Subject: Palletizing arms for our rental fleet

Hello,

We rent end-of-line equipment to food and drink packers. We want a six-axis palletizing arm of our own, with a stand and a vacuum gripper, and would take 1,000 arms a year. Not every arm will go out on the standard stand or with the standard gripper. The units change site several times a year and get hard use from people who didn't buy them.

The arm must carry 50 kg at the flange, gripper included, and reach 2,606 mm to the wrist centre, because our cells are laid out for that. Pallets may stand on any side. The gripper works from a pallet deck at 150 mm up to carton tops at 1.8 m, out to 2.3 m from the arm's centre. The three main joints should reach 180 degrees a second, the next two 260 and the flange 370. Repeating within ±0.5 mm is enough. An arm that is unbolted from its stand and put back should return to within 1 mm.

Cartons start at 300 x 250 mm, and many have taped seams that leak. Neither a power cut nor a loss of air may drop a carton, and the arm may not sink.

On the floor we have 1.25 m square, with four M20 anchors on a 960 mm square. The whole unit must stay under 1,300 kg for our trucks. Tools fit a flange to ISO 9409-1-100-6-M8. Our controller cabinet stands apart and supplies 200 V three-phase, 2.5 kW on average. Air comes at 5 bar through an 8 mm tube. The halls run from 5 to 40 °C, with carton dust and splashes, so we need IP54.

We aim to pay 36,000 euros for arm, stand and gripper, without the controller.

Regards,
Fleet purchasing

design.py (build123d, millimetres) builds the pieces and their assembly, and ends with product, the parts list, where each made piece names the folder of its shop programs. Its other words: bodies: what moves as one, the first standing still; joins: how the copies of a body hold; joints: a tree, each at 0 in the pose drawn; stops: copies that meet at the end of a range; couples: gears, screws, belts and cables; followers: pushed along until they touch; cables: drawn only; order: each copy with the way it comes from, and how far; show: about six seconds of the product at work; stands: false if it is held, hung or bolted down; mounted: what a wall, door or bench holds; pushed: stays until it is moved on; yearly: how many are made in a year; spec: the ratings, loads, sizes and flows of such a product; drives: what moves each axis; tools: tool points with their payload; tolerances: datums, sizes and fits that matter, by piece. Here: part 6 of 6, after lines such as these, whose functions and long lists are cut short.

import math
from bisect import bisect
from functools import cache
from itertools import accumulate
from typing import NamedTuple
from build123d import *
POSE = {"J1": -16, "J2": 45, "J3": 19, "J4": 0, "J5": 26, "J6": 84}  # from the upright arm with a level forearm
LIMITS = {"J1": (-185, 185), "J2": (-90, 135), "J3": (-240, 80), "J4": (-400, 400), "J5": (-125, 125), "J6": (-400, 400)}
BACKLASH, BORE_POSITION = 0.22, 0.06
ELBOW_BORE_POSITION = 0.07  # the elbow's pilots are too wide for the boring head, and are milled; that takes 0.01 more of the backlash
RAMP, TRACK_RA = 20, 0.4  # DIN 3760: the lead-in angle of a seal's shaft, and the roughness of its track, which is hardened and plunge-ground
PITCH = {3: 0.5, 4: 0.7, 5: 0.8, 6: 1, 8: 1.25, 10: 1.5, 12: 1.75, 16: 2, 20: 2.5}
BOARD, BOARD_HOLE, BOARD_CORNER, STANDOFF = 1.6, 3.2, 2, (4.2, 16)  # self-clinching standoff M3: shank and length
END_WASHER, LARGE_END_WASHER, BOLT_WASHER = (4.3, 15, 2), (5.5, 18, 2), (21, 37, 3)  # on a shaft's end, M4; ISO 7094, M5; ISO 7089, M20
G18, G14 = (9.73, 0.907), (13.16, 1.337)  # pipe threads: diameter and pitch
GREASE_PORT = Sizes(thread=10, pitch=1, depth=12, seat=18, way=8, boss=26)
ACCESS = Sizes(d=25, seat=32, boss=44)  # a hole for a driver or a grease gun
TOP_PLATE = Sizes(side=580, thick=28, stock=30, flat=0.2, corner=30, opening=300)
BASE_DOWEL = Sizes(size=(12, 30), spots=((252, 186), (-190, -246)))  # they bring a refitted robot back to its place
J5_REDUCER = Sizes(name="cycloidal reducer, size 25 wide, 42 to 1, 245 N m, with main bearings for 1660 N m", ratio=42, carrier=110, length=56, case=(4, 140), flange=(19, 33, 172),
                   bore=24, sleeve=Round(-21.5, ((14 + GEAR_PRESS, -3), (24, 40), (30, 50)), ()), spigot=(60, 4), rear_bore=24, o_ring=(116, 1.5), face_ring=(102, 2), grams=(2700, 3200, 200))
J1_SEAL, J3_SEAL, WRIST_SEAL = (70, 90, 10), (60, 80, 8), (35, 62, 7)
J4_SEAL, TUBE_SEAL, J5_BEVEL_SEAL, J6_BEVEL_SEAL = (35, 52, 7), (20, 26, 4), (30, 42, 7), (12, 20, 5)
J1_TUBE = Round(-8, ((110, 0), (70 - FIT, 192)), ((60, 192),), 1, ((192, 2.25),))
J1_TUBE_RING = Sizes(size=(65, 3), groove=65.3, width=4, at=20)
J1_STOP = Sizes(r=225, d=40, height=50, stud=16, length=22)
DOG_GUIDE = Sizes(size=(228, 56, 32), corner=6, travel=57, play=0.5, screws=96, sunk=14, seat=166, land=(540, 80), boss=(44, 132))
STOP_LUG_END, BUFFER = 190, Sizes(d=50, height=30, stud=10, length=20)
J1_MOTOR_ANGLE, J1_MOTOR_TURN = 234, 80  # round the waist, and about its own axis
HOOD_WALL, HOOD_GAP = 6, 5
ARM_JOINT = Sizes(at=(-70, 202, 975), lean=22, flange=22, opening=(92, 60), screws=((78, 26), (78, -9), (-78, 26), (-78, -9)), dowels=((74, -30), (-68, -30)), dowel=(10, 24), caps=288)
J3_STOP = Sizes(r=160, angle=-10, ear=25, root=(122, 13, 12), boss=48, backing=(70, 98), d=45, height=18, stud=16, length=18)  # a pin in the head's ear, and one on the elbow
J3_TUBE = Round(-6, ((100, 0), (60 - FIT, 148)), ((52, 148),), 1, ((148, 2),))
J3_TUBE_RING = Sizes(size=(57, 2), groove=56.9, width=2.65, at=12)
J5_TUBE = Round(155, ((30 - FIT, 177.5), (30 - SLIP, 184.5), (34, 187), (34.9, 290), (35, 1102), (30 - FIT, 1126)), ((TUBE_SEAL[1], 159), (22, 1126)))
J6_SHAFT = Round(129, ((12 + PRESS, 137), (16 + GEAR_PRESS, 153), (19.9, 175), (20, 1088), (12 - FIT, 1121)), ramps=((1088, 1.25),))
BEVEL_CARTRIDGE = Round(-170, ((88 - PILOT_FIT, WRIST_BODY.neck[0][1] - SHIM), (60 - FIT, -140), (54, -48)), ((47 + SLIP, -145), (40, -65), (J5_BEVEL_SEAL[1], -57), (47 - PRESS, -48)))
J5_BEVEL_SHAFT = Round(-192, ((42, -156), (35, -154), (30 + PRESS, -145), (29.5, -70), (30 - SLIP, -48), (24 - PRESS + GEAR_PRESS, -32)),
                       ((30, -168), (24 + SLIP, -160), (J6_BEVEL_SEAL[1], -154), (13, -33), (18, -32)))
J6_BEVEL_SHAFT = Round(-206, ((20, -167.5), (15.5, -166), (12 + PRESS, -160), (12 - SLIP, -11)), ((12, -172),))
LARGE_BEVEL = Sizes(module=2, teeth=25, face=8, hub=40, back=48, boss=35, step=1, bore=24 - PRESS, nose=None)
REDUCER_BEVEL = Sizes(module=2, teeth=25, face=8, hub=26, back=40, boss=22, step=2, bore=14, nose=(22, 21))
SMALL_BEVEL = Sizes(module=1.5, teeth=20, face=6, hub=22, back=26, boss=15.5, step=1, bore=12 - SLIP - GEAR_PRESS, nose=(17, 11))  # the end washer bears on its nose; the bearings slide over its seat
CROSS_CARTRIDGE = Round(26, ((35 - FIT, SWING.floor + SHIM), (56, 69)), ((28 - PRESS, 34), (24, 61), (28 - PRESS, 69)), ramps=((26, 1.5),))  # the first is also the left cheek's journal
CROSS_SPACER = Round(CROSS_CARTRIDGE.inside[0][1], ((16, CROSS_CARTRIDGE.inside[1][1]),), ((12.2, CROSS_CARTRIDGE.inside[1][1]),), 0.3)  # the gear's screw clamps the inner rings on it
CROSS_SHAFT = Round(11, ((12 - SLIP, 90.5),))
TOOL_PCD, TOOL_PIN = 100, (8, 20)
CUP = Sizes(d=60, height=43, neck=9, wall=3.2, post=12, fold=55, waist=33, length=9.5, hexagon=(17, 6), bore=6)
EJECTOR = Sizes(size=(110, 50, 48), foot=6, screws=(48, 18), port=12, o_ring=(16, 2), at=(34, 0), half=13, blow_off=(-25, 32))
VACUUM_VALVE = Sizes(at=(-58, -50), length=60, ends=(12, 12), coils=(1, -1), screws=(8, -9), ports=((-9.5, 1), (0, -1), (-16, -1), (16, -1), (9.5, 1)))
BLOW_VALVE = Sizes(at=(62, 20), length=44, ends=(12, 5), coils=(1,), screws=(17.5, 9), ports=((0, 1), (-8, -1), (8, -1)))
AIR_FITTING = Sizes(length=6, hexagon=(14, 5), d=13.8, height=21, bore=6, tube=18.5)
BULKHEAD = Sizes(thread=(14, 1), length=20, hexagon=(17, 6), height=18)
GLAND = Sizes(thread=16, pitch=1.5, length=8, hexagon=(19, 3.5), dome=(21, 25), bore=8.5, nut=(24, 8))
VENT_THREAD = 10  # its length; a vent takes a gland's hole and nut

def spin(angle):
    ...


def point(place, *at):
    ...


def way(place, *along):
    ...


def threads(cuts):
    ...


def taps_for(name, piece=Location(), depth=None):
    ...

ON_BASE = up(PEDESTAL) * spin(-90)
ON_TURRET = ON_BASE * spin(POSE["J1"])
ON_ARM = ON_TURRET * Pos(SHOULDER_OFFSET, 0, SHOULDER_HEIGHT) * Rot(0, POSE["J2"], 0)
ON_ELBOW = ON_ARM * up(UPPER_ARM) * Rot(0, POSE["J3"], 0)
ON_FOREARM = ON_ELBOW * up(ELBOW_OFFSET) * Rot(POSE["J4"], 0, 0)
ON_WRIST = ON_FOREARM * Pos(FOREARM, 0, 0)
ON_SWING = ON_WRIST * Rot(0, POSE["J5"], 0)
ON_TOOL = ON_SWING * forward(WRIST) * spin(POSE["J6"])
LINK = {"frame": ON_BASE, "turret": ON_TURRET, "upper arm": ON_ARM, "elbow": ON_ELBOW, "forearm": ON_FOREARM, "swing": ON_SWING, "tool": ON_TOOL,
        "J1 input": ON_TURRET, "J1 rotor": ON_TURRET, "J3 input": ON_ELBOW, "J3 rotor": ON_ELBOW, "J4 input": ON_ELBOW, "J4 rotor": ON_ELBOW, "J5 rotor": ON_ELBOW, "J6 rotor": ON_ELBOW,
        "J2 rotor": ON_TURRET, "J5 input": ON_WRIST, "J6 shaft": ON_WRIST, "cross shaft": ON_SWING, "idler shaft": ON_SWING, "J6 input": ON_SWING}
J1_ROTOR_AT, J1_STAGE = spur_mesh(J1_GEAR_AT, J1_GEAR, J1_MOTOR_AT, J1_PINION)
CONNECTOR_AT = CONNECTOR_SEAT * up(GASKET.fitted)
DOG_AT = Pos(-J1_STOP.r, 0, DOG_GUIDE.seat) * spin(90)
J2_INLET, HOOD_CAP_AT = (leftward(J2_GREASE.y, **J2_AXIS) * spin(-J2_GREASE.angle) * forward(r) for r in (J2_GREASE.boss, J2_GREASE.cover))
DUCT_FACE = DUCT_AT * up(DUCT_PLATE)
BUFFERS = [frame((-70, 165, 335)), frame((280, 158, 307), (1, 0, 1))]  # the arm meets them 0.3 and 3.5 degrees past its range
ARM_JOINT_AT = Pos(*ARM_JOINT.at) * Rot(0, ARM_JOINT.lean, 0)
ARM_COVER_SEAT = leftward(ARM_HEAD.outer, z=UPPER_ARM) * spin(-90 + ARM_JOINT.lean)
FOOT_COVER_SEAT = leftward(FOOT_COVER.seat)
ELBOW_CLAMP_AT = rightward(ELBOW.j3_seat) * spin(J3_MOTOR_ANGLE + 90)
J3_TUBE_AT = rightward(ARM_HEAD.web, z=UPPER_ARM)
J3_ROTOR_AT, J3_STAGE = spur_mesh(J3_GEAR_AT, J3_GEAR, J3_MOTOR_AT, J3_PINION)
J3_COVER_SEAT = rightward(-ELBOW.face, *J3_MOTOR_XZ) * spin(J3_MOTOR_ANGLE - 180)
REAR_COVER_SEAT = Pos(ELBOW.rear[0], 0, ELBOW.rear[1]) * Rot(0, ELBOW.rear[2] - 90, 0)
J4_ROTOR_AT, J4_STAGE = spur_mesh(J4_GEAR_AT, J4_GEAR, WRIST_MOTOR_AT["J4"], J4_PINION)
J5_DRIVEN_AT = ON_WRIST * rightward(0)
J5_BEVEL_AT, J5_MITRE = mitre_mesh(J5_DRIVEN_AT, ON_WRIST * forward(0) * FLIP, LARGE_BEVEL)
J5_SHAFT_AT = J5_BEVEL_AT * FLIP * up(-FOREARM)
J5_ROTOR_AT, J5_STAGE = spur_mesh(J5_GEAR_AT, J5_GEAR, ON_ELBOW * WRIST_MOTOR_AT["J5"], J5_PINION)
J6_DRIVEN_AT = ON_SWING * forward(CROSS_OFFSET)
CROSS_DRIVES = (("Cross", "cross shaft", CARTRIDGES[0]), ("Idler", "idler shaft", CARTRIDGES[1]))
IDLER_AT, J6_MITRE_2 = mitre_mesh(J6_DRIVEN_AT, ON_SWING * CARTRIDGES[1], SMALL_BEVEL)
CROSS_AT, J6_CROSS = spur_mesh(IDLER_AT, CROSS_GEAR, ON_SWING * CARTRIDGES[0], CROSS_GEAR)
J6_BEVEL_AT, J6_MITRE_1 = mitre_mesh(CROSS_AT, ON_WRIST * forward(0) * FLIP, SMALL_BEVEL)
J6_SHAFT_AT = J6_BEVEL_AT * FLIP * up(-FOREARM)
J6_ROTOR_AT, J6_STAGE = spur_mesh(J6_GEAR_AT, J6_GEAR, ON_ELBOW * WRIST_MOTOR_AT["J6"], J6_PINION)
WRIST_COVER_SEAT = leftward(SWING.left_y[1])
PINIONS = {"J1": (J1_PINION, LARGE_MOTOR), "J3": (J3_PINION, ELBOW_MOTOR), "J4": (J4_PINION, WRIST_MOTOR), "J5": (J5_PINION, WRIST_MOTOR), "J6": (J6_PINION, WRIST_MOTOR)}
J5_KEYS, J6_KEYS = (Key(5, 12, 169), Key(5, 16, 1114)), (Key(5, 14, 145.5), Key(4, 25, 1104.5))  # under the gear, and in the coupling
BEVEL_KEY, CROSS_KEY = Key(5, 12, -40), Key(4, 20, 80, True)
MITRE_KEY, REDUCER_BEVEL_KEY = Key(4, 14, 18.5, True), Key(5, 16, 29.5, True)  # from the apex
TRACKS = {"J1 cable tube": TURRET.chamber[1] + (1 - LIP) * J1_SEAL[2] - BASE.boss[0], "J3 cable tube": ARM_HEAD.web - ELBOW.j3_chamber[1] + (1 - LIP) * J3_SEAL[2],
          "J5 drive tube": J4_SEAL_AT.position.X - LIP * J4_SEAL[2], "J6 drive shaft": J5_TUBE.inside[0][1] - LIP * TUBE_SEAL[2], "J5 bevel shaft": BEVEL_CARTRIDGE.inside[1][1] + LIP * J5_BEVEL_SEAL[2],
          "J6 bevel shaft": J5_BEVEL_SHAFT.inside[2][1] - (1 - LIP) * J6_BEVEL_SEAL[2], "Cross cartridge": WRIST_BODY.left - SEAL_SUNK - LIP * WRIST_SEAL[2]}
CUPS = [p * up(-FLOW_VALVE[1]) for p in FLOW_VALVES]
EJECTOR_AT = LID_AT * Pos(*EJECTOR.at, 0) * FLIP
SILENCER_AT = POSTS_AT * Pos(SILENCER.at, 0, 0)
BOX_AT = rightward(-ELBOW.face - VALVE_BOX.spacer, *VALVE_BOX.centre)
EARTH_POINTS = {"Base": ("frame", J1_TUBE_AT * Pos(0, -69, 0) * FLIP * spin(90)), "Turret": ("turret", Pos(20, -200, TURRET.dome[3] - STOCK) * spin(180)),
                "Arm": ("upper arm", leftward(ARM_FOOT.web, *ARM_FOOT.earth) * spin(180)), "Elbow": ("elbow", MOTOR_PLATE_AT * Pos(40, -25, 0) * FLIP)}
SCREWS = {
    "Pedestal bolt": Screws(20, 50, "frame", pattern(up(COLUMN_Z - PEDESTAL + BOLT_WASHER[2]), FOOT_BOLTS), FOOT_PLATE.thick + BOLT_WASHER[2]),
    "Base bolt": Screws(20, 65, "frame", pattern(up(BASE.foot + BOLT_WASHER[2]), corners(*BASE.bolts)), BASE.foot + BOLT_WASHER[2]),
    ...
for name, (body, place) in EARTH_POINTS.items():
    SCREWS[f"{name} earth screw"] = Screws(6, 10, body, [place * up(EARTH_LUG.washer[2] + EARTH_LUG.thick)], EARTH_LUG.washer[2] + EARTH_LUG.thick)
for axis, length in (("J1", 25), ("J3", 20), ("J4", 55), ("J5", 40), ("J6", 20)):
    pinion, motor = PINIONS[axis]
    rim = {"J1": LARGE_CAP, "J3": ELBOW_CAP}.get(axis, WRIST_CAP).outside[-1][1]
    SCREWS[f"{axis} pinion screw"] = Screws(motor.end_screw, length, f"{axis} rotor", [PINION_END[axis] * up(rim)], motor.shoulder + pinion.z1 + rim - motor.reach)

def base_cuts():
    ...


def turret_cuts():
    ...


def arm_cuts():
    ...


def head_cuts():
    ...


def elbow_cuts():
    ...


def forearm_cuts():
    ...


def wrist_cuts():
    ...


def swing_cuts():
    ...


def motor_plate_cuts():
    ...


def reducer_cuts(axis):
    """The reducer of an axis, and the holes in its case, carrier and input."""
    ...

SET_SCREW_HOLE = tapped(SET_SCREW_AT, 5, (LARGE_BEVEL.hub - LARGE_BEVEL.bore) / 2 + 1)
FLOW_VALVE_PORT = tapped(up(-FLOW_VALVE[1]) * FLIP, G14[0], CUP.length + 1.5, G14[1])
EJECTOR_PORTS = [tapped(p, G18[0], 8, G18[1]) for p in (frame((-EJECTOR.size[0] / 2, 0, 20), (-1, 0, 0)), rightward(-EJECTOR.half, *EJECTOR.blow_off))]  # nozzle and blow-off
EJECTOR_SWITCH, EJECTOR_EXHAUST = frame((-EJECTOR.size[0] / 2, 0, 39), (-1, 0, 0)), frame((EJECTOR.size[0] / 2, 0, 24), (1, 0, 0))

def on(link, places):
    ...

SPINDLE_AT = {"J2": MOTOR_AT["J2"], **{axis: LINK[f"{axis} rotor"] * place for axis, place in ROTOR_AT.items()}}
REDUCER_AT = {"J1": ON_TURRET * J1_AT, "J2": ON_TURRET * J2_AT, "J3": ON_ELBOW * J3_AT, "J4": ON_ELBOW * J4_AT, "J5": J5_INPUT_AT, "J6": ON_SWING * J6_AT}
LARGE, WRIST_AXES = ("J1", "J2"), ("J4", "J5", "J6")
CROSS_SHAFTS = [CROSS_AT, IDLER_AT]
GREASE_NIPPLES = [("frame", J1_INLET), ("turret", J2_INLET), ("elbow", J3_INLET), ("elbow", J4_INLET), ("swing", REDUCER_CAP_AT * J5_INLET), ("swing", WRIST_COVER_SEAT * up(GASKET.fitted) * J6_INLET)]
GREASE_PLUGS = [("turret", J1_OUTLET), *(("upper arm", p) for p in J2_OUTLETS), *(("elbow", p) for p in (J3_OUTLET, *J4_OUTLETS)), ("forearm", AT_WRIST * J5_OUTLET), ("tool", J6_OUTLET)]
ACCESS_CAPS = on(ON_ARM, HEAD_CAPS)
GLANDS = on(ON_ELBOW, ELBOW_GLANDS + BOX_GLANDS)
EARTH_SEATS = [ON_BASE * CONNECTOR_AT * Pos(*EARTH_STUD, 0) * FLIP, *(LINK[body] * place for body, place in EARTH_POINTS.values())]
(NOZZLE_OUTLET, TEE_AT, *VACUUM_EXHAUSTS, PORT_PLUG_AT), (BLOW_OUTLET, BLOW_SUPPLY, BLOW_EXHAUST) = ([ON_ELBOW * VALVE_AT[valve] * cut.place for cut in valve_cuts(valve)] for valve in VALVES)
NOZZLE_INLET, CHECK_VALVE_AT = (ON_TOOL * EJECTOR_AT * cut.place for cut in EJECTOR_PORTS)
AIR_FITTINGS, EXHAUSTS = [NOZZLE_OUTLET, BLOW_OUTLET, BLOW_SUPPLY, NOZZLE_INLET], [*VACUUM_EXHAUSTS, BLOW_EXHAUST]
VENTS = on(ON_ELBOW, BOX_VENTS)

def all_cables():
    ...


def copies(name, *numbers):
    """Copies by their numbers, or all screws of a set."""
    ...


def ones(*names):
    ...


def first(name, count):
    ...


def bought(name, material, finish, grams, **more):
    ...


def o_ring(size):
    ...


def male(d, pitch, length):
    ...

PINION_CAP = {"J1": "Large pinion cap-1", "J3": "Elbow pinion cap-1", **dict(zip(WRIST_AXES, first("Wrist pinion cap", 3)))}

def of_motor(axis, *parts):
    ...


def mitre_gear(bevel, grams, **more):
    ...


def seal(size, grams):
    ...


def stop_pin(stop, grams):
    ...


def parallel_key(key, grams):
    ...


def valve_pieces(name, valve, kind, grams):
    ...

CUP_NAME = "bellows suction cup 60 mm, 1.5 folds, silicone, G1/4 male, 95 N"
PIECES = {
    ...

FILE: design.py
    **{f"Bearing {number} {side} ring": {"bought": f"BEARING {number}"} for number in ("6001", "6901") for side in ("inner", "outer")},
    **{f"Bearing 6806 {side} ring": bought("thin section bearing 30 x 42 x 7, radial, 2.9 kN", "bearing steel", "ground steel", 12) for side in ("inner", "outer")},
    **{f"Bearing 6906 {side} ring": bought("ball bearing 6906, 30 x 47 x 9", "bearing steel", "ground steel", 24) for side in ("inner", "outer")},
    **{f"Bearing 6907 {side} ring": bought("ball bearing 6907, 35 x 55 x 10, 10.9 kN", "bearing steel", "ground steel", 37) for side in ("inner", "outer")},
    "Large bevel gear": mitre_gear(LARGE_BEVEL, 180, threads=threads([SET_SCREW_HOLE])), "Reducer bevel gear": mitre_gear(REDUCER_BEVEL, 110), "Small bevel gear": mitre_gear(SMALL_BEVEL, 35),
    "J1 seal": seal(J1_SEAL, 55), "J3 seal": seal(J3_SEAL, 39), "Wrist seal": seal(WRIST_SEAL, 28),
    "J4 seal": seal(J4_SEAL, 16), "Tube seal": seal(TUBE_SEAL, 2), "J5 bevel seal": seal(J5_BEVEL_SEAL, 10), "J6 bevel seal": seal(J6_BEVEL_SEAL, 3), "V-ring": bought("V-ring seal V-75A, nbr", "rubber", "black rubber", 11),
    "J1 tube O-ring": o_ring(J1_TUBE_RING.size), "J3 tube O-ring": o_ring(J3_TUBE_RING.size), "Ejector O-ring": o_ring(EJECTOR.o_ring),
    "Steady bush": bought("wrapped composite bush 20 x 22 x 10", "steel, bronze and PTFE", "bright steel", 5),
    "J5 gear key": parallel_key(J5_KEYS[0], 2), "J5 coupling key": parallel_key(J5_KEYS[1], 3), "J6 gear key": parallel_key(J6_KEYS[0], 3), "J6 coupling key": parallel_key(J6_KEYS[1], 3),
    "Mitre key": parallel_key(MITRE_KEY, 2), "Cross gear key": parallel_key(CROSS_KEY, 2.5), "Reducer bevel key": parallel_key(REDUCER_BEVEL_KEY, 3),
    "End washer": bought("shaft end washer %g x %g x %g, hardened" % END_WASHER, "steel C45", "blackened steel", 2.5), "Large end washer": bought("extra large washer ISO7094 M5, 18 x 2", "mild steel", "zinc steel", 3.6),
    "Earth lock washer": bought("toothed lock washer DIN 6798 A 6.4", "spring steel", "zinc steel", 0.4), "Earth lug": bought("ring terminal M6, bent 90 degrees, for 6 mm2", "tinned copper", "tin", 3), "Earth nut": {"bought": "ISO4032 M6"},
    "Circlip": bought("shaft circlip DIN 471 30 x 1.5, groove 28.6 x 1.6", "spring steel", "blackened spring steel", 3, flexible=True),
    "Set screw": {"bought": "ISO4026 M5x8"}, "Base dowel": {"bought": "ISO2338 %gx%g" % BASE_DOWEL.size}, "Arm dowel": {"bought": "ISO2338 %gx%g" % ARM_JOINT.dowel}, "Tool pin": {"bought": "ISO2338 %gx%g" % TOOL_PIN},

    "Bolt washer": {"bought": "ISO7089 M20"}, "Earth washer": {"bought": "ISO7089 M6"}, "Standoff": {"bought": f"STANDOFF M3x{STANDOFF[1]}"}, "Clinch nut": {"bought": "CLINCH M4"}, "Valve nut": {"bought": "ISO4032 M3"},
    "Gland": {"bought": "GLAND M16", "finish": "black plastic"}, "Gland nut": {"bought": "ISO4035 M16x1.5"},
    "Grease nipple": bought("grease nipple M10x1, DIN 71412 A, straight", "zinc steel", "zinc steel", 6, threads=male(10, 1, 5.5)),
    **dict.fromkeys(("Grease plug", "Blanking plug"), bought("screw plug DIN908 M10x1, steel, hexagon socket 5", "mild steel S235", "zinc steel", 7, threads=male(10, 1, 8))),
    "Buffer": bought("rubber buffer 50 x 30 with stud M10", "rubber", "black rubber", 110, threads=male(BUFFER.stud, PITCH[BUFFER.stud], BUFFER.length)),
    "J1 stop pin": stop_pin(J1_STOP, 330), "J3 stop pin": stop_pin(J3_STOP, 170), "Access cap": bought(f"push-in blanking plug for a {ACCESS.d} hole", "TPE", "yellow plastic", 3),
    "Shoulder plug": bought(f"snap-in blanking plug for a {ACCESS.d} hole in a {HOOD_WALL} mm wall", "TPE", "yellow plastic", 4),
    "Power socket": bought("heavy-duty modular panel connector, size 32 B, keyed, 500 V, 6 contacts of 125 A, 3 of 40 A, 21 of 16 A, IP67", "aluminium", "grey paint", 720),
    "Signal socket": bought("heavy-duty panel connector, size 16 B, keyed, 72 contacts of 10 A, IP67", "aluminium", "grey paint", 300),
    "Grease fitting": bought("push-in grease fitting M10x1, 8 mm tube, straight", "brass", "nickel", 17, threads=male(GREASE_PORT.thread, GREASE_PORT.pitch, AIR_FITTING.length)),
    "Battery box": bought("battery holder with lid, 4 x C cells, 6 V", "ABS", "black plastic", 380),
    "Air inlet": bought("push-in bulkhead union M14x1, 8 mm tube, 10 bar", "brass", "nickel", 30, threads=male(*BULKHEAD.thread, BULKHEAD.length)),
    "Air fitting": bought("push-in pneumatic fitting G1/8, 8 mm tube, straight, 10 bar", "brass", "nickel", 17, threads=male(*G18, AIR_FITTING.length)),
    **valve_pieces("Valve", VACUUM_VALVE, "5/2, G1/8, 24 V DC, two coils", (58, 11, 110)), **valve_pieces("Blow valve", BLOW_VALVE, "3/2, G1/8, 24 V DC, closed at rest", (44, 8, 55)),
    "Air tee": bought("push-in run tee G1/8, 8 mm tube, swivelling, 10 bar", "brass", "nickel", 30, threads=male(*G18, AIR_FITTING.length)),
    "Check valve": bought("spring-loaded check valve G1/8, 8 mm tube, opens at 1.5 bar", "brass", "nickel", 28, threads=male(*G18, AIR_FITTING.length)),
    "Exhaust filter": bought("sintered exhaust silencer G1/8", "brass", "brass", 6, threads=male(*G18, 5.5)), "Port plug": bought("screw plug DIN908 G1/8, hexagon socket 5", "mild steel S235", "zinc steel", 7, threads=male(*G18, 7)),
    "Box vent": bought("membrane vent M16x1.5, IP66, 40 L/min at 70 mbar", "PA6", "black plastic", 5, threads=male(GLAND.thread, GLAND.pitch, VENT_THREAD)),
    "Flow valve": bought("self-closing vacuum flow valve G1/4, closes at 30 L/min, leaks 5 L/min", "aluminium", "aluminium", 9, threads=male(*G14, -CUP.length) + threads([FLOW_VALVE_PORT])),
    "Ejector": bought("multi-stage vacuum ejector, 300 L/min, with non-return valve, blow-off port and vacuum switch 24 V", "aluminium", "aluminium", 420, threads=threads(EJECTOR_PORTS)),
    "Silencer": bought("exhaust silencer with dust filter, 600 L/min", "PA6", "#1e2229 plastic", 650, threads=threads(taps_for("Silencer screw", SILENCER_AT))),
    "Cup fitting": bought(CUP_NAME, "brass", "nickel", 25, threads=male(*G14, -CUP.length)), "Suction cup": bought(CUP_NAME, "silicone rubber", "#9aa0b4 rubber", 19, flexible=True),
    "Box fitting": bought("flanged elbow fitting for conduit 36, with flange seal and three-hole sealing insert", "PA6", "black plastic", 95), "Tool fitting": bought("flanged straight fitting for conduit 36", "PA6", "black plastic", 50),
    "Conduit clamp": bought("conduit holder 36", "PA6", "black plastic", 45), "Harness clamp": bought("cable clamp 42 with rubber insert 32", "PA6", "black plastic", 22),
    **dict.fromkeys(("Turret clamp", "Harness guide"), bought("cable clamp 42", "PA6", "black plastic", 15)),
    "Waist clamp": bought("cable clamp 54", "PA6", "black plastic", 22), "Clamp spacer": bought("round spacer 12 x 6.4 x 40", "aluminium", "aluminium", 9),
    "Elbow clamp": bought("split flanged cable clamp 32", "PA6", "black plastic", 25), "Foot clamp spacer": bought("round spacer 12 x 6.4 x 25", "aluminium", "aluminium", 6),
    # Class 12.9, set with thread lock, which also seals a hole that opens into a grease room; the M20 bolts are 8.8. The cross gears' screws take 2.5 N m, and the mitre gears', which hold against them, 4.
    **{name: {"bought": f"ISO4762 M{s.d}x{s.length}"} for name, s in SCREWS.items()},
}


def inner(number, *numbers):
    return copies(f"Bearing {number} inner ring", *numbers)


def outer(number, *numbers):
    return copies(f"Bearing {number} outer ring", *numbers)


def earthing(k):
    return [f"Earth lock washer-{k}", f"Earth lug-{k}"]


def valve_parts(name):
    return ones(*(f"{name} {part}" for part in ("body", "ends", "coil")))


def mitre(k):
    return [f"{name}-{k}" for name in ("Small bevel gear", "Mitre key", "End washer")]


def cross_body(k):
    return [*(f"{name}-{k}" for name in ("Cross shaft", "Cross spacer", "Cross gear", "Cross gear key")), f"End washer-{k + 4}", *mitre(k + 1), *inner("6001", 2 * k, 2 * k + 1)]


BODIES = {
    "frame": ones("Floor plate", "Base", "J1 reducer carrier"),
    "dog": ones("Dog"),
    "turret": [*ones("Turret", "J1 reducer case", "J1 O-ring", "J1 seal", "J2 reducer case", "J2 O-ring", "Shoulder gasket", "Shoulder strip", "Shoulder cover", "Shoulder plug"),
               *ones("Duct plate", "Duct sleeve", "V-ring", "Duct gasket", "Duct cover", "J1 stop pin", "Harness clamp", "Turret clamp"), *of_motor("J1"), *of_motor("J2"), *copies("Blanking plug", 5, 6), *copies("Clamp spacer", 3, 4), *first("Buffer", 2), *earthing(3)],
    "upper arm": [*ones("Upper arm", "Arm head", "Arm gasket", "Arm cover", "J2 reducer carrier", "J2 carrier O-ring", "J3 reducer carrier", "J3 carrier O-ring", "J3 cable tube", "J3 tube O-ring"),
                  *first("Arm dowel", 2), *first("Access cap", 4), *ones("J3 stop pin", "Foot gasket", "Foot cover", "Harness guide"), "Harness clamp-2", *first("Foot clamp spacer", 2), *earthing(4)],
    "elbow": [*ones("Elbow housing", "J3 reducer case", "J3 O-ring", "J3 seal", "J4 reducer case", "J4 O-ring", "Motor plate", "Rear gasket", "Rear cover", "J3 motor gasket", "J3 motor cover"),
              *earthing(5), "J3 stop pin-2", *ones("Elbow clamp", "Valve box", "Box rim", "Box gasket", "Box lid", "Air tee", "Port plug", "Tool board", "Box fitting"),
              *valve_parts("Valve"), *valve_parts("Blow valve"), *first("Box end", 2), *first("Box vent", 2), *first("Exhaust filter", 3),
              *(copy for axis in ("J3", *WRIST_AXES) for copy in of_motor(axis)), *outer("6001", 1), *first("Box spacer", 4), *first("Clinch nut", 4), *first("Valve nut", 4), *first("Air fitting", 3), *first("Gland", 4), *first("Gland nut", 4),
              *copies("Standoff", 5, 6, 7, 8), *copies("Blanking plug", 7, 8, 9)],
    "forearm": [*ones("Forearm", "J4 seal", "J4 reducer carrier", "J4 carrier O-ring", "Wrist body", "Wrist seal", "Bevel cartridge", "J5 bevel seal", "Bevel shim", "J5 reducer carrier", "J5 carrier O-ring", "Conduit bracket"),
                *outer("6906", 1, 2), *outer("6907", 1), *first("Conduit clamp", 2)],
    "swing": [*ones("Swing housing", "J5 reducer case", "J5 O-ring", "Reducer cap", "Wrist gasket", "Wrist cover", "J6 reducer case", "J6 O-ring"), *first("Cross cartridge", 2), *first("Cross shim", 2),
              *outer("6001", 2, 3, 4, 5), *inner("6907", 1)],
    "tool": [*ones("Tool flange", "J6 reducer carrier", "Tool pin", "Adapter", "Gripper plate", "Manifold lid", "Manifold gasket", "Suction plate", "Ejector", "Ejector O-ring", "Silencer"), *first("Post", 4),
             *(copy for name in ("Flow valve", "Cup fitting", "Suction cup") for copy in first(name, len(CUPS))), "Air fitting-4", *ones("Check valve", "Tool fitting")],
    **{f"{axis} rotor": [*of_motor(axis, "rotor"), f"{axis} pinion-1", cap] for axis, cap in PINION_CAP.items()},
    "J2 rotor": [*of_motor("J2", "rotor"), "J2 reducer input-1"],
    "J1 input": ones("J1 reducer input", "J1 centre gear"), "J3 input": ones("J3 reducer input", "J3 centre gear"), "J4 input": [*ones("J4 reducer input", "J4 centre gear"), *outer("6806", 1)],
    "J5 input": ones("J5 reducer input", "Reducer bevel gear", "Reducer bevel key", "Large end washer"), "J6 input": ["J6 reducer input-1", *mitre(4)],
    "J5 shaft": [*ones("J5 drive tube", "Steady bush", "Tube seal", "J5 gear", "Circlip", "J5 coupling key", "J5 bevel shaft", "J6 bevel seal", "Large bevel gear", "Set screw"), *first("J5 gear key", 2),
                 *inner("6806", 1), *inner("6906", 1, 2), *outer("6901", 1, 2)],
    "J6 shaft": [*ones("J6 drive shaft", "J6 gear", "J6 gear key", "J6 coupling key", "J6 bevel shaft"), *mitre(1), *inner("6001", 1), *inner("6901", 1, 2)],
    "cross shaft": cross_body(1), "idler shaft": cross_body(2),
}
for name, s in SCREWS.items():
    BODIES[s.body] += copies(name)
for name, ports in (("Grease nipple", GREASE_NIPPLES), ("Grease plug", GREASE_PLUGS)):
    for k, (body, _) in enumerate(ports, 1):
        BODIES[body] += copies(name, k)


def fastened(kind, to, *parts):
    return [[part, to, kind] for part in parts]


JOINS = [
    *fastened("weld", "Column-1", "Foot plate-1", "Column head-1", *first("Gusset", 8)), *fastened("weld", "Foot plate-1", *first("Gusset", 8)), ["Top plate-1", "Column head-1", "weld"],
    *fastened("press", "Top plate-1", *first("Base dowel", 2)),
    # TIG, tight all round, and ground flush
    *fastened("weld", "Valve box-1", "Box rim-1", *first("Box end", 2)), *fastened("weld", "Box rim-1", *first("Box end", 2)),
    *fastened("press", "Connector plate-1", *first("Standoff", 4)), *fastened("press", "Valve box-1", *copies("Standoff", 5, 6, 7, 8), *first("Clinch nut", 4)),
    *fastened("press", "Turret-1", "J1 seal-1"), *fastened("press", "Elbow housing-1", "J3 seal-1"), *fastened("press", "Wrist body-1", "Wrist seal-1"),
    ["J4 seal-1", "Forearm-1", "press"], ["Tube seal-1", "J5 drive tube-1", "press"], ["J5 bevel seal-1", "Bevel cartridge-1", "press"], ["J6 bevel seal-1", "J5 bevel shaft-1", "press"],
    *fastened("press", "Upper arm-1", *first("Arm dowel", 2)), *fastened("press", "Tool flange-1", "Tool pin-1"),
    ["Shoulder strip-1", "Turret-1", "glue"], ["V-ring-1", "Duct sleeve-1", "press"], *fastened("snap", "Shoulder cover-1", "Shoulder plug-1"), *fastened("press", "Arm head-1", *first("Access cap", 4)),
    ["J5 coupling key-1", "J5 drive tube-1", "press"], ["J6 coupling key-1", "J6 drive shaft-1", "press"], *fastened("snap", "J5 drive tube-1", "Circlip-1"),
    *fastened("press", "J4 centre gear-1", *outer("6806", 1)), *fastened("press", "J6 drive shaft-1", *inner("6001", 1)), *fastened("press", "Wrist body-1", *outer("6907", 1)),
    *fastened("press", "J5 bevel shaft-1", *inner("6906", 1)), *fastened("press", "Bevel cartridge-1", *outer("6906", 2)),
    *fastened("press", "J6 bevel shaft-1", *inner("6901", 1)), *fastened("press", "Large bevel gear-1", *outer("6901", 2)),
    *(join for k in (1, 2) for join in fastened("press", f"Cross cartridge-{k}", *outer("6001", 2 * k, 2 * k + 1))),
    # With retaining compound: the bush, set by a mandrel with a collar, and the rings that slide to their place
    *fastened("glue", "J5 drive tube-1", "Steady bush-1", *inner("6806", 1)), *fastened("glue", "Motor plate-1", *outer("6001", 1)), *fastened("glue", "Cross cartridge-1", *inner("6907", 1)),
    *fastened("glue", "Bevel cartridge-1", *outer("6906", 1)), *fastened("glue", "J5 bevel shaft-1", *inner("6906", 2), *outer("6901", 1)), *fastened("glue", "J6 bevel shaft-1", *inner("6901", 2)),
    *([gear, shaft, "press"] for gear, shaft in zip(first("Small bevel gear", 4), ("J6 bevel shaft-1", *first("Cross shaft", 2), "J6 reducer input-1"))), *([f"Cross gear-{k}", f"Cross shaft-{k}", "press"] for k in (1, 2)),
    ["J6 gear-1", "J6 drive shaft-1", "press"], ["Large bevel gear-1", "J5 bevel shaft-1", "press"], ["Reducer bevel gear-1", "J5 reducer input-1", "press"],
]

# ---------------------------------------------------------------- motion
X, Y, Z = (1, 0, 0), (0, 1, 0), (0, 0, 1)
AXES = {"J1": ("frame", "turret", ON_TURRET, Z), "J2": ("turret", "upper arm", ON_ARM, Y), "J3": ("upper arm", "elbow", ON_ELBOW, Y),
        "J4": ("elbow", "forearm", ON_FOREARM, X), "J5": ("forearm", "swing", ON_SWING, Y), "J6": ("swing", "tool", ON_TOOL, Z)}
SHAFTS = {"J1 input": ("turret", REDUCER_AT["J1"]), "J3 input": ("elbow", REDUCER_AT["J3"]), "J4 input": ("elbow", REDUCER_AT["J4"]), "J5 input": ("swing", J5_DRIVEN_AT), "J6 input": ("swing", J6_DRIVEN_AT),
          "J5 shaft": ("forearm", J5_BEVEL_AT), "idler shaft": ("swing", IDLER_AT), "cross shaft": ("swing", CROSS_AT), "J6 shaft": ("forearm", J6_BEVEL_AT),
          **{f"{axis} rotor": ("turret" if axis in LARGE else "elbow", SPINDLE_AT[axis]) for axis in POSE}}
JOINTS = [*({"name": name, "type": "hinge", "on": parent, "moves": body, "at": place.position, "axis": way(place, *along), "range": [limit - POSE[name] for limit in LIMITS[name]]} for name, (parent, body, place, along) in AXES.items()),
          *({"name": name, "type": "hinge", "on": parent, "moves": name, "at": place.position, "axis": way(place)} for name, (parent, place) in SHAFTS.items())]
DOG_ENDS = [side * (DOG_GUIDE.travel + DOG_GUIDE.play / 2) for side in (-1, 1)]  # there it stops J1 at 186.5 degrees
JOINTS.append({"name": "dog", "type": "slide", "on": "frame", "moves": "dog", "at": point(ON_BASE * DOG_AT, 0, 0, 0), "axis": way(ON_BASE * DOG_AT, *X), "range": DOG_ENDS})
REDUCERS = {axis: reducer_cuts(axis)[0] for axis in POSE}


def geared(follower, driver, ratio, *between):
    return {"follows": follower, "drive": driver, "ratio": ratio, "between": list(between)}


# Each reducer's input turns in the link that carries its case. J5 has its carrier on the forearm, so its mitre gears see one turn less.
# The wrist is coupled: the J5 rotor also turns with J4, and the J6 shaft and rotor with J4 and J5. Each couple names only its own axis
COUPLES = [
    *({**geared("J2 rotor" if axis == "J2" else f"{axis} input", axis, reducer.ratio, f"{axis} reducer input-1", f"{axis} reducer carrier-1"), "unit": True} for axis, reducer in REDUCERS.items()),
    *(geared(f"{axis} rotor", f"{axis} input", stage, f"{axis} pinion-1", f"{axis} centre gear-1") for axis, stage in (("J1", J1_STAGE), ("J3", J3_STAGE), ("J4", J4_STAGE))),
    geared("J5 shaft", "J5 input", J5_MITRE * (1 - 1 / J5_REDUCER.ratio), "Large bevel gear-1", "Reducer bevel gear-1"), geared("J5 rotor", "J5 shaft", J5_STAGE, "J5 pinion-1", "J5 gear-1"),
    geared("idler shaft", "J6 input", J6_MITRE_2, "Small bevel gear-3", "Small bevel gear-4"), geared("cross shaft", "idler shaft", J6_CROSS, "Cross gear-1", "Cross gear-2"),
    geared("J6 shaft", "cross shaft", J6_MITRE_1, "Small bevel gear-1", "Small bevel gear-2"), geared("J6 rotor", "J6 shaft", J6_STAGE, "J6 pinion-1", "J6 gear-1"),
]
# Rated and peak torque at the joint, N m, and speed, degrees a second. Rated is the lesser of the reducer's and of the motor's through gearing that passes 86 %; at J1 it is what the lead's 21 A give.
RATINGS = {"J1": (1960, 4900, 180), "J2": (4100, 10200, 180), "J3": (1400, 3500, 180), "J4": (300, 660, 260), "J5": (245, 610, 260), "J6": (165, 410, 370)}
DRIVES = [{"joint": axis, "by": of_motor(axis, "stator", "rotor"), "rated": rated, "peak": peak, "speed": speed, "brake": True, **({"with": f"J{int(axis[1]) - 1}"} if axis in ("J5", "J6") else {})} for axis, (rated, peak, speed) in RATINGS.items()]


# ---------------------------------------------------------------- order of assembly
def start(*parts):
    return [{"put": list(parts)}]


def put(parts, place, travel, along=Z):
    """The parts come in along an axis of that frame, from so far out; a negative travel turns it round."""
    return [{"put": [parts] if isinstance(parts, str) else parts, "from": way(place, *along) * math.copysign(1, travel), "travel": abs(travel)}]


def led(parts, *moves):
    """The parts come in by several moves, listed from their place outward."""
    return [{"put": [parts] if isinstance(parts, str) else parts, "path": list(moves)}]


def group(name, *steps):
    return [{"group": name, "steps": [step for some in steps for step in some]}]


def screwed(name, travel=0, numbers=()):
    s = SCREWS[name]
    parts, place = copies(name, *numbers), LINK[s.body] * s.places[numbers[0] - 1 if numbers else 0]
    return put(parts, place, travel or s.length + 10)


def each(name, places, travel, number=1):
    return [step for k, place in enumerate(places, number) for step in put(f"{name}-{k}", place, travel)]


def ported(name, ports, travel, *numbers):
    return [step for k in numbers for body, place in [ports[k - 1]] for step in put(f"{name}-{k}", LINK[body] * place, travel)]


def bearing(number, k):
    return inner(number, k) + outer(number, k)


def keyed(key, shaft):
    return put(key, shaft, 15, X)


def motor_group(axis):
    place, geared_end = SPINDLE_AT[axis], []
    if axis in PINIONS:
        geared_end = put(f"{axis} pinion-1", place, 60) + put(PINION_CAP[axis], place, 10) + screwed(f"{axis} pinion screw")
    return group(f"{axis} motor", start(*of_motor(axis, "housing", "stator", "brake", "encoder", "rotor")), put(of_motor(axis, "O-ring"), place, 60), geared_end)


def reducer_group(axis, *more):
    place = REDUCER_AT[axis]
    face = put(f"{axis} carrier O-ring-1", place, -40) if hasattr(REDUCERS[axis], "face_ring") else []
    return group(f"{axis} reducer", start(*ones(*(f"{axis} reducer {part}" for part in ("case", "carrier", "input")))), put(f"{axis} O-ring-1", place, 120), face, *more)


def tube_group(axis, place):
    return group(f"{axis} tube", start(f"{axis} cable tube-1"), put(f"{axis} tube O-ring-1", place, 190))


def earthed(name, travel):
    k = list(EARTH_POINTS).index(name) + 1
    return [step for part in earthing(k + 1) for step in put(part, EARTH_SEATS[k], travel)] + screwed(f"{name} earth screw", travel)


def covered(name, seat, travel, screws_name):
    return put(f"{name} gasket-1", seat, travel) + put(f"{name} cover-1", seat, travel) + screwed(screws_name)


def mitre_on(gear, key, washer, screw, apex):
    """The key drops into its seat; gear, washer and screw follow from the shaft's end."""
    return led(key, way(apex, *X) * 3.5, way(apex) * -25) + put(gear, apex, -30) + put(washer, apex, -15) + screwed(screw)


def cross_group(k):
    place = CROSS_SHAFTS[k - 1]
    return group(f"cross drive {k}", start(f"Cross cartridge-{k}"), put(bearing("6001", 2 * k), place, -15), put(f"Cross shaft-{k}", place, 70), put(f"Cross spacer-{k}", place, 60),
                 put(bearing("6001", 2 * k + 1), place, 40), mitre_on(*mitre(k + 1), f"{CROSS_DRIVES[k - 1][0]} mitre screw", place), keyed(f"Cross gear key-{k}", place), put(f"Cross shim-{k}", place, -60))


PEDESTAL_STEPS = group("pedestal", start("Foot plate-1"), put("Column-1", ON_BASE, 50), put(first("Gusset", 8), ON_BASE, 850),
                       group("column head", start("Column head-1"), put("Top plate-1", ON_BASE, 50)), put("@column head", ON_BASE, 50))
WAIST_STEPS = group(
    "waist", start("Turret-1"), put("J1 seal-1", ON_BASE, -90), put(["J1 stop pin-1", *copies("Blanking plug", 5, 6)], ON_BASE, -30),
    reducer_group("J1", put("J1 centre gear-1", ON_BASE, 20), screwed("J1 gear screw")), put("@J1 reducer", ON_BASE, -70), screwed("J1 case screw", 110),
    group("base", start("Base-1"), put(first("Blanking plug", 4), ON_BASE, 20), ported("Grease nipple", GREASE_NIPPLES, 20, 1), put(first("Grease fitting", 2), ON_BASE, -170),
          put("Dog-1", ON_BASE, 20), put("Dog guide-1", ON_BASE, 80), screwed("Dog guide screw")),
    put("@base", ON_BASE, -80), screwed("J1 carrier screw", 200), tube_group("J1", ON_BASE), put("@J1 tube", ON_BASE, -340), screwed("J1 tube screw", 160),
    earthed("Base", 150), put(first("Clamp spacer", 2), ON_BASE, -140), put("Waist clamp-1", ON_BASE, -100), screwed("Waist clamp screw", 160))
PANEL = ON_BASE * CONNECTOR_AT
PANEL_STEPS = group(
    "connector panel", start("Connector plate-1"), put(first("Standoff", 4), PANEL, 25), put("Backup board-1", PANEL, -10), screwed("Backup board screw"), put(ones("Power socket", "Signal socket"), PANEL, 40),
    screwed("Power socket screw", 45), screwed("Signal socket screw", 45),
    put("Battery box-1", PANEL, 15), screwed("Battery box screw", 70), put("Air inlet-1", PANEL, 90), put("Earth washer-1", PANEL, 70), screwed("Earth screw", 70),
    *(put(f"Earth {part}-1", PANEL, -40) for part in ("lock washer", "lug", "nut")))
ELBOW_STEPS = group(
    "elbow", start("Elbow housing-1"), put("J3 seal-1", ON_ELBOW, 100, Y), led("Elbow clamp-1", way(ON_ELBOW, *Y) * -30, way(ON_ELBOW * ELBOW_CLAMP_AT, *Y) * -30, way(ON_ELBOW, *Y) * -130), screwed("Elbow clamp screw", 170),
    reducer_group("J3", put("J3 centre gear-1", REDUCER_AT["J3"], 20), screwed("J3 gear screw")), put("@J3 reducer", ON_ELBOW, 90, Y), screwed("J3 case screw"),
    motor_group("J3"), put("@J3 motor", ON_ELBOW, -210, Y), screwed("J3 motor screw", 200), reducer_group("J4"), put("@J4 reducer", ON_ELBOW, 90, X), screwed("J4 case screw"),
    ported("Grease nipple", GREASE_NIPPLES, 20, 3, 4), put("J3 stop pin-2", ON_ELBOW, 30, Y))
BEVEL_STEPS = group(
    "bevel drive", start("Bevel cartridge-1"), put("J5 bevel seal-1", ON_WRIST, 25, X), put(bearing("6906", 2), ON_WRIST, 20, X),
    group("J5 spindle", start("J5 bevel shaft-1"), put("J6 bevel seal-1", ON_WRIST, -50, X), put(bearing("6906", 1), ON_WRIST, 130, X)), put("@J5 spindle", ON_WRIST, -150, X),
    keyed("J5 gear key-2", J5_BEVEL_AT), group("J5 mitre", start("Large bevel gear-1"), put(bearing("6901", 2), ON_WRIST, 20, X)), put("@J5 mitre", ON_WRIST, 25, X), put("Set screw-1", J5_BEVEL_AT, 25, Y),
    group("J6 spindle", start("J6 bevel shaft-1"), put(bearing("6901", 1), ON_WRIST, 165, X)), put("@J6 spindle", ON_WRIST, -190, X),
    mitre_on(*mitre(1), "J6 mitre screw", J6_BEVEL_AT), put("Bevel shim-1", ON_WRIST, 160, X))
# The wrist body goes on before the swing housing: its flange screws lie open, and the mitre gears are turned by hand until the keys find their ways.
WRIST_STEPS = [step for steps in (
    group("wrist body", start("Wrist body-1"), put(bearing("6907", 1), ON_WRIST, 25, Y), put("Wrist seal-1", ON_WRIST, 15, Y), ported("Grease plug", GREASE_PLUGS, 20, 7),
          BEVEL_STEPS, put("@bevel drive", ON_WRIST, -160, X), screwed("Bevel cartridge screw", 50)),
    put("@wrist body", ON_FOREARM, 60, X),
    *(led(f"Wrist flange screw-{k}", way(ON_FOREARM, *X) * 45, way(ON_FOREARM * p, *X) * 60) for k, p in enumerate(SCREWS["Wrist flange screw"].places, 1)), put("Swing housing-1", ON_SWING, 160, X),
    reducer_group("J5", mitre_on(*ones("Reducer bevel gear", "Reducer bevel key", "Large end washer"), "J5 input screw", J5_DRIVEN_AT)),
    put("@J5 reducer", ON_WRIST, -90, Y), screwed("J5 carrier screw", 80), screwed("J5 case screw", 50), put("Reducer cap-1", ON_WRIST, -20, Y), screwed("Reducer cap screw"),
    reducer_group("J6", mitre_on(*mitre(4), "J6 input screw", J6_DRIVEN_AT)), put("@J6 reducer", ON_SWING, 60, X), screwed("J6 case screw", 45),
    cross_group(1), put("@cross drive 1", ON_SWING, 90, Y), cross_group(2), put("@cross drive 2", ON_SWING, 90, Y), screwed("Cross cartridge screw", 45),
    put("Cross gear-1", ON_SWING, 30, Y), put("Cross gear-2", ON_SWING, 30, Y), put(copies("End washer", 5, 6), ON_SWING, 10, Y), screwed("Cross gear screw"), screwed("Idler gear screw"),
    covered("Wrist", ON_SWING * WRIST_COVER_SEAT, 20, "Wrist cover screw"), ported("Grease nipple", GREASE_NIPPLES, 20, 5, 6), ported("Grease plug", GREASE_PLUGS, 20, 8),
    put("Tool flange-1", ON_TOOL, 20), screwed("Flange screw", 40), put("Tool pin-1", ON_TOOL, 20),
) for step in steps]
GRIPPER_STEPS = group(
    "suction head", start("Suction plate-1"), put("Manifold gasket-1", ON_TOOL, -10), put("Manifold lid-1", ON_TOOL, -10), screwed("Manifold screw"),
    group("ejector", start("Ejector-1"), put("Ejector O-ring-1", ON_TOOL, 10)), put("@ejector", ON_TOOL, -20), screwed("Ejector screw", 60),
    put("Air fitting-4", NOZZLE_INLET, 110), put("Check valve-1", CHECK_VALVE_AT, 110))
BOX = ON_ELBOW * BOX_AT
BOX_STEPS = group(
    "valve box", start("Valve box-1"), put(copies("Standoff", 5, 6, 7, 8), BOX, -25), put(first("Clinch nut", 4), BOX, -10, Y), put("Box end-1", BOX, 10, X), put("Box end-2", BOX, -10, X), put("Box rim-1", BOX, 10),
    put("Tool board-1", BOX, 130), screwed("Tool board screw", 130),
    group("vacuum valve", start(*valve_parts("Valve")), put("Air fitting-1", NOZZLE_OUTLET, 30), put("Port plug-1", PORT_PLUG_AT, 30),
          each("Exhaust filter", VACUUM_EXHAUSTS, 30), put("Air tee-1", TEE_AT, 30)), put("@vacuum valve", BOX, 140),
    group("blow valve", start(*valve_parts("Blow valve")), put("Exhaust filter-3", BLOW_EXHAUST, 30), each("Air fitting", AIR_FITTINGS[1:3], 30, 2)), put("@blow valve", BOX, 140),
    screwed("Valve screw", 140), put(first("Valve nut", 4), BOX, -15), put(copies("Gland", 3, 4), BOX, 20, X), put(first("Box vent", 2), BOX, -20, X),
    *(led(f"Gland nut-{k}", way(p) * -35, way(BOX, *Y) * 5 * (-1) ** k, way(BOX) * 100) for k, p in enumerate(GLANDS[2:] + VENTS, 1)), put("Box fitting-1", BOX, 15, Y), screwed("Box fitting screw", 70))
J5_SHAFT_STEPS = [
    *group("J5 tube", start("J5 drive tube-1"), put("Steady bush-1", ON_FOREARM, -490, X), put("Tube seal-1", ON_FOREARM, -15, X), keyed("J5 coupling key-1", J5_SHAFT_AT)), *put("@J5 tube", ON_FOREARM, 1000, X),
    *group("J4 gear", start("J4 centre gear-1"), put(bearing("6806", 1), ON_FOREARM, 20, X)),
    *put("@J4 gear", ON_FOREARM, -340, X), *screwed("J4 gear screw", 340), *led("J5 gear key-1", way(J5_SHAFT_AT, *X) * 8, way(ON_FOREARM, *X) * -330), *put("J5 gear-1", ON_FOREARM, -330, X), *put("Circlip-1", ON_FOREARM, -320, X)]
J6_SHAFT_STEPS = group("J6 shaft", start("J6 drive shaft-1"), keyed("J6 coupling key-1", J6_SHAFT_AT), keyed("J6 gear key-1", J6_SHAFT_AT), put("J6 gear-1", ON_FOREARM, -40, X), put(bearing("6001", 1), ON_FOREARM, -20, X))
# The arm joint's screws are driven straight through the head's crown, by a hex bit socket (22.5 across) on a 250 extension bar.
# The harness is pulled in before the covers go on, and the grease is filled last. Base, duct plate, arm joint, motor plate, cartridges and wrist flange are set in liquid gasket.
# A fitting sleeve guards each seal's lip from the key seats and shoulders that pass through it.
# Each axis is set to its zero marks, J1 to its setting pin, and the encoders' counts are stored. Cables, grease and sealant are no steps here
ORDER = [step for steps in (
    start("Floor plate-1"), PEDESTAL_STEPS, put("@pedestal", ON_BASE, 50), put(first("Bolt washer", 8), ON_BASE, 20), screwed("Pedestal bolt"), put(first("Base dowel", 2), ON_BASE, 30),
    WAIST_STEPS, put("@waist", ON_BASE, 50), put(copies("Bolt washer", 9, 10, 11, 12), ON_BASE, 20), screwed("Base bolt"),
    put("Connector gasket-1", PANEL, 20), PANEL_STEPS, put("@connector panel", PANEL, 50), screwed("Connector plate screw"),
    motor_group("J1"), led("@J1 motor", (0, 0, 70), way(ON_TURRET * spin(J1_MOTOR_ANGLE), 15, 0, 0), (0, 0, 410)), screwed("J1 motor screw", 450), ported("Grease plug", GREASE_PLUGS, 30, 1), ported("Grease nipple", GREASE_NIPPLES, 30, 2), each("Buffer", on(ON_TURRET, BUFFERS), 40), earthed("Turret", 40),
    put(copies("Clamp spacer", 3, 4), ON_BASE, 20), put("Turret clamp-1", ON_BASE, 20), screwed("Turret clamp screw", 70),
    reducer_group("J2"), put("@J2 reducer", ON_TURRET, 130, Y), screwed("J2 case screw"), motor_group("J2"), put("@J2 motor", ON_TURRET, -240, Y), screwed("J2 motor screw", 260), screwed("J2 input screw", 130),
    led("Shoulder strip-1", way(ON_TURRET) * 8, way(ON_TURRET, *Y) * -320), put("Shoulder gasket-1", ON_TURRET, -360, Y), put("Shoulder cover-1", ON_TURRET, -380, Y), screwed("Shoulder cover screw"), put("Shoulder plug-1", ON_TURRET * HOOD_CAP_AT, 30),
    put("Upper arm-1", ON_TURRET, 230, Y), screwed("J2 carrier screw", 180), ported("Grease plug", GREASE_PLUGS, 160, 2, 3), earthed("Arm", 160),
    put(first("Foot clamp spacer", 2), ON_ARM, 160, Y), put("Harness clamp-2", ON_ARM, 130, Y), screwed("Foot clamp screw", 170), covered("Foot", ON_ARM * FOOT_COVER_SEAT, 40, "Foot cover screw"),
    put(first("Arm dowel", 2), ON_ARM * ARM_JOINT_AT, 30), put("Arm head-1", ON_ARM * ARM_JOINT_AT, 30), screwed("Arm joint screw", 350), each("Access cap", ACCESS_CAPS, 40),
    put("Harness guide-1", ON_ARM, 80, Y), screwed("Head guide screw", 90), put("J3 stop pin-1", ON_ARM, -30, Y),
    group("duct", start("Duct plate-1"), put("Duct sleeve-1", ON_TURRET, 70, Y), screwed("Duct sleeve screw"), put("V-ring-1", ON_TURRET, -45, Y)),
    put("@duct", ON_TURRET, 50, Y), screwed("Duct plate screw"), put("Harness clamp-1", ON_TURRET, 20, Y), screwed("Harness clamp screw", 70),
    ELBOW_STEPS, put("@elbow", ON_ARM, -60, Y), screwed("J3 carrier screw", 140), tube_group("J3", ON_ARM * J3_TUBE_AT), put("@J3 tube", ON_ARM, 250, Y), screwed("J3 tube screw", 110),
    group("forearm", start("Forearm-1"), put("J4 seal-1", ON_FOREARM, -25, X)), put("@forearm", ON_FOREARM, 30, X), screwed("J4 carrier screw", 450), J5_SHAFT_STEPS, J6_SHAFT_STEPS, put("@J6 shaft", ON_FOREARM, -1300, X),
    put("Motor plate-1", ON_FOREARM, -310, X), screwed("Motor plate screw", 310), earthed("Elbow", 300),
    *(motor_group(axis) + put(f"@{axis} motor", ON_FOREARM, -370, X) + screwed("Wrist motor screw", 300, range(4 * k + 1, 4 * k + 5)) for k, axis in enumerate(WRIST_AXES)),
    WRIST_STEPS,
    put(first("Gland", 2), ON_ELBOW, 40, X), ported("Grease plug", GREASE_PLUGS, 20, 4, 5, 6), put(copies("Blanking plug", 7, 8, 9), ON_ELBOW, 20),
    covered("Duct", ON_TURRET * DUCT_FACE, 70, "Duct cover screw"), covered("Arm", ON_ARM * ARM_COVER_SEAT, 20, "Arm cover screw"),
    covered("Rear", ON_ELBOW * REAR_COVER_SEAT, 40, "Rear cover screw"), covered("J3 motor", ON_ELBOW * J3_COVER_SEAT, 50, "J3 cover screw"),
    put(first("Box spacer", 4), BOX, 50), BOX_STEPS, put("@valve box", BOX, 30), screwed("Valve box screw", 190), put("Box gasket-1", BOX, 10), put("Box lid-1", BOX, 40), screwed("Box lid screw"),
    put("Conduit bracket-1", ON_FOREARM, 20), screwed("Bracket screw"), put(first("Conduit clamp", 2), ON_FOREARM, 20), screwed("Conduit clamp screw", 70),
    put("Adapter-1", ON_TOOL, 20), screwed("Adapter screw", 80), group("gripper plate", start("Gripper plate-1"), put("Tool fitting-1", ON_TOOL, -20), screwed("Tool fitting screw", 70), put("Silencer-1", ON_TOOL, 20), screwed("Silencer screw"),
                                                                         put(first("Post", 4), ON_TOOL, 20), screwed("Post top screw")),
    put("@gripper plate", ON_TOOL, 70), screwed("Gripper plate screw"), GRIPPER_STEPS, put("@suction head", ON_TOOL, 140),
    screwed("Post foot screw"), put(first("Flow valve", len(CUPS)), ON_TOOL, 30), put(first("Cup fitting", len(CUPS)) + first("Suction cup", len(CUPS)), ON_TOOL, 30),
) for step in steps]

SHOW = [{"move": {"J2": -45, "J3": 0, "J5": 45}, "seconds": 1.2}, {"move": {"J1": -95, "J2": -60, "J3": 15, "J4": 25, "J6": 90}, "seconds": 1.5}, {"move": {"J2": -5, "J3": 8, "J4": 0, "J5": -3}, "seconds": 1},
        {"move": {"J1": -50, "J2": -72, "J3": 2, "J5": 70, "J6": 45}, "seconds": 1.3}, {"move": {"J1": 0, "J2": 0, "J3": 0, "J5": 0, "J6": 0}, "seconds": 1.4}]


def pilots(cuts, **more):
    """The bores that locate a reducer, motor, cartridge, bearing or seal are held to H7."""
    return {"general": "ISO 2768-mK", "features": [{"at": point(cut.place, 0, 0, -2), "d": cut.d, "size": "H7", "ra": 1.6, **more} for cut in cuts if cut.kind == "bore" and cut.lead]}

def seats(shape, outside=(), inside=(), faces=(), track=None):
    """The steps of a turned piece that carry a bearing or gear, the faces (radius, z) that space two bearings, and the step that a seal runs on."""
    sealed = None if track is None else next(k for k, (_, end) in enumerate(shape.outside) if track < end)
    rounds = [(*shape.outside[k], "js5", 0.8) for k in outside if k != sealed] + [(*shape.inside[k], "JS6", 0.8) for k in inside]
    if track is not None:
        rounds.append((shape.outside[sealed][0], track + 3, "js5" if sealed in outside else "js6", TRACK_RA))
    return {"general": "ISO 2768-mK", "features": [*({"at": (0, 0, z - 3), "d": d, "size": size, "ra": ra} for d, z, size, ra in rounds), *({"at": (r, 0, z), "place": 0.02} for r, z in faces)]}


TOLERANCES = {
    **{name: pilots(cuts()) for name, cuts in (("Base", base_cuts), ("Upper arm", arm_cuts), ("Arm head", head_cuts), ("Forearm", forearm_cuts))},
    **{name: pilots(cuts(), position=BORE_POSITION) for name, cuts in (("Turret", turret_cuts), ("Motor plate", motor_plate_cuts), ("Wrist body", wrist_cuts), ("Swing housing", swing_cuts))},
    "Elbow housing": pilots(elbow_cuts(), position=ELBOW_BORE_POSITION),
    "Top plate": {"general": "ISO 2768-mK", "features": [{"at": (0, TOP_PLATE.opening / 2 + 50, TOP_PLATE.thick), "place": TOP_PLATE.flat / 2, "ra": 3.2}]},
    "Cross spacer": seats(CROSS_SPACER, faces=[(7, z) for _, z in CROSS_CARTRIDGE.inside[:2]]), "Cross shaft": seats(CROSS_SHAFT, (0,)), "Bevel cartridge": seats(BEVEL_CARTRIDGE, inside=(0, 3)),
    **{name: seats(shape, *fits, track=TRACKS[name]) for name, shape, *fits in (
        ("J1 cable tube", J1_TUBE), ("J3 cable tube", J3_TUBE), ("J5 drive tube", J5_TUBE), ("J6 drive shaft", J6_SHAFT, (0, 1)), ("J5 bevel shaft", J5_BEVEL_SHAFT, (2, 4, 5), (1,)), ("J6 bevel shaft", J6_BEVEL_SHAFT, (2, 3)),
        ("Cross cartridge", CROSS_CARTRIDGE, (), (0, 2), [(13, z) for _, z in CROSS_CARTRIDGE.inside[:2]]))},
}


def plain(value):
    """Vectors as lists, and numbers to a tenth of a nanometre."""
    if isinstance(value, dict):
        return {key: plain(item) for key, item in value.items()}
    if isinstance(value, (list, tuple, Vector)):
        return [plain(item) for item in value]
    return round(value, 7) if isinstance(value, float) else value


product = plain({
    "name": "Six-axis palletizing robot arm, 50 kg, with pedestal and vacuum gripper",
    "yearly": 1000,  # of the arm; pedestal, valve box and gripper are built for each cell, in far smaller numbers
    "pieces": PIECES, "bodies": BODIES, "joins": JOINS, "joints": JOINTS, "couples": COUPLES, "drives": DRIVES,
    "stops": [{"joint": "dog", "at": end, "between": ones("Dog", "Dog guide")} for end in DOG_ENDS], "followers": [{"joint": "dog", "between": ones("Dog", "J1 stop pin"), "pushed": True}],
    # The 50 kg are gripper and carton together; here they count on top of the gripper's 8 kg
    "tools": [{"on": "Tool flange-1", "at": ON_TOOL.position, "payload_kg": 50}],
    # The controller stands in its own cabinet; its two-channel stop circuit cuts the motor rail and the brake rail, and shorts the motors through resistors, which brake them too.
    # Motor rail, 200 V three-phase from the six-axis amplifier, at the power socket. At 0.83 N m/A, rated and peak:
    #   J1 21 and 52 A in 6 mm2 cores, J2 43 and 108 A in 16 mm2 (125 A contacts, 40 mm plugs); J3 16 and 39 A in 4 mm2 (40 A contacts, 28 mm plug); J4 to J6 5 and 12 A in 1.5 mm2 (16 A contacts).
    #   Enclosed at 40 C these cores bear 30, 54, 23 and 13 A (IEC 60204-1, B2), and 0.7 of that where all lie in one bundle, which J2's does for a quarter of a metre.
    # Brake rail, 90 V DC, 2 A, from the stop board: two cores in each motor's power lead; the brakes hold without it, at J2 with twice the load.
    # Encoder rail, 5 V, 2 A, from the axis card, at the signal socket: one 6 mm lead to each encoder.
    # Backup rail, 6 V, 1 mA, from the four cells through the backup board to the signal socket's encoder cores.
    # Tool rail, 24 V, 1 A, from the controller's inputs and outputs: a 6 mm lead to the tool board, which drives the valves' three coils and reads the ejector's vacuum switch through the conduit.
    # Air, 5 bar: from the inlet through an 8 mm tube to a tee on the two valves, and from each in a tube through the conduit to the ejector.
    #   A pulse on one coil of the vacuum valve feeds the nozzle, a pulse on the other shuts it; without current it stays as it is, so a carton stays held and an empty gripper takes no air.
    #   The blow valve is open only while its coil has current. Its line ends in a check valve that the vacuum cannot open. If the air fails, this and the ejector's non-return valve
    #   shut the vacuum in, and the switch stops the robot.
    # Earth: from the power socket to the lugs on connector plate, base, turret, upper arm and elbow, and by a core of each power lead to its motor.
    # The conduit slides in its holders; with it fitted, the cell's program keeps J4 and J6 within half a turn each way. The ties that lace the harness are left out
    "cables": list(all_cables()),
    "order": ORDER, "show": SHOW, "tolerances": TOLERANCES,
    "stands": False, "mounted": ["Floor plate-1"],  # by four M20 anchors, which are left out
    # IP54: base, shoulder cover, duct, arm and elbow form one room, which gaskets, the foam strip and the V-ring close. The valve box is welded tight; it has a gasket under its lid,
    # an insert round the lines in its conduit fitting, and two membrane vents for the valves' exhaust.
    # The flow is the vacuum side, 0.6 bar under the room's pressure, from a cup to the ejector's exhaust
    "spec": {"grams": 1160000, "volts": 200, "watts": 2500, "ip": 54, "mates": [["Tool flange-1", "PCD 100"]],
             "flows": [{"of": "air", "bar": 0.6, "in": point(ON_TOOL * CUPS[0], 0, 0, -2), "out": point(ON_TOOL * EJECTOR_AT * EJECTOR_EXHAUST, 0, 0, 10), "bore": 5}]},
})
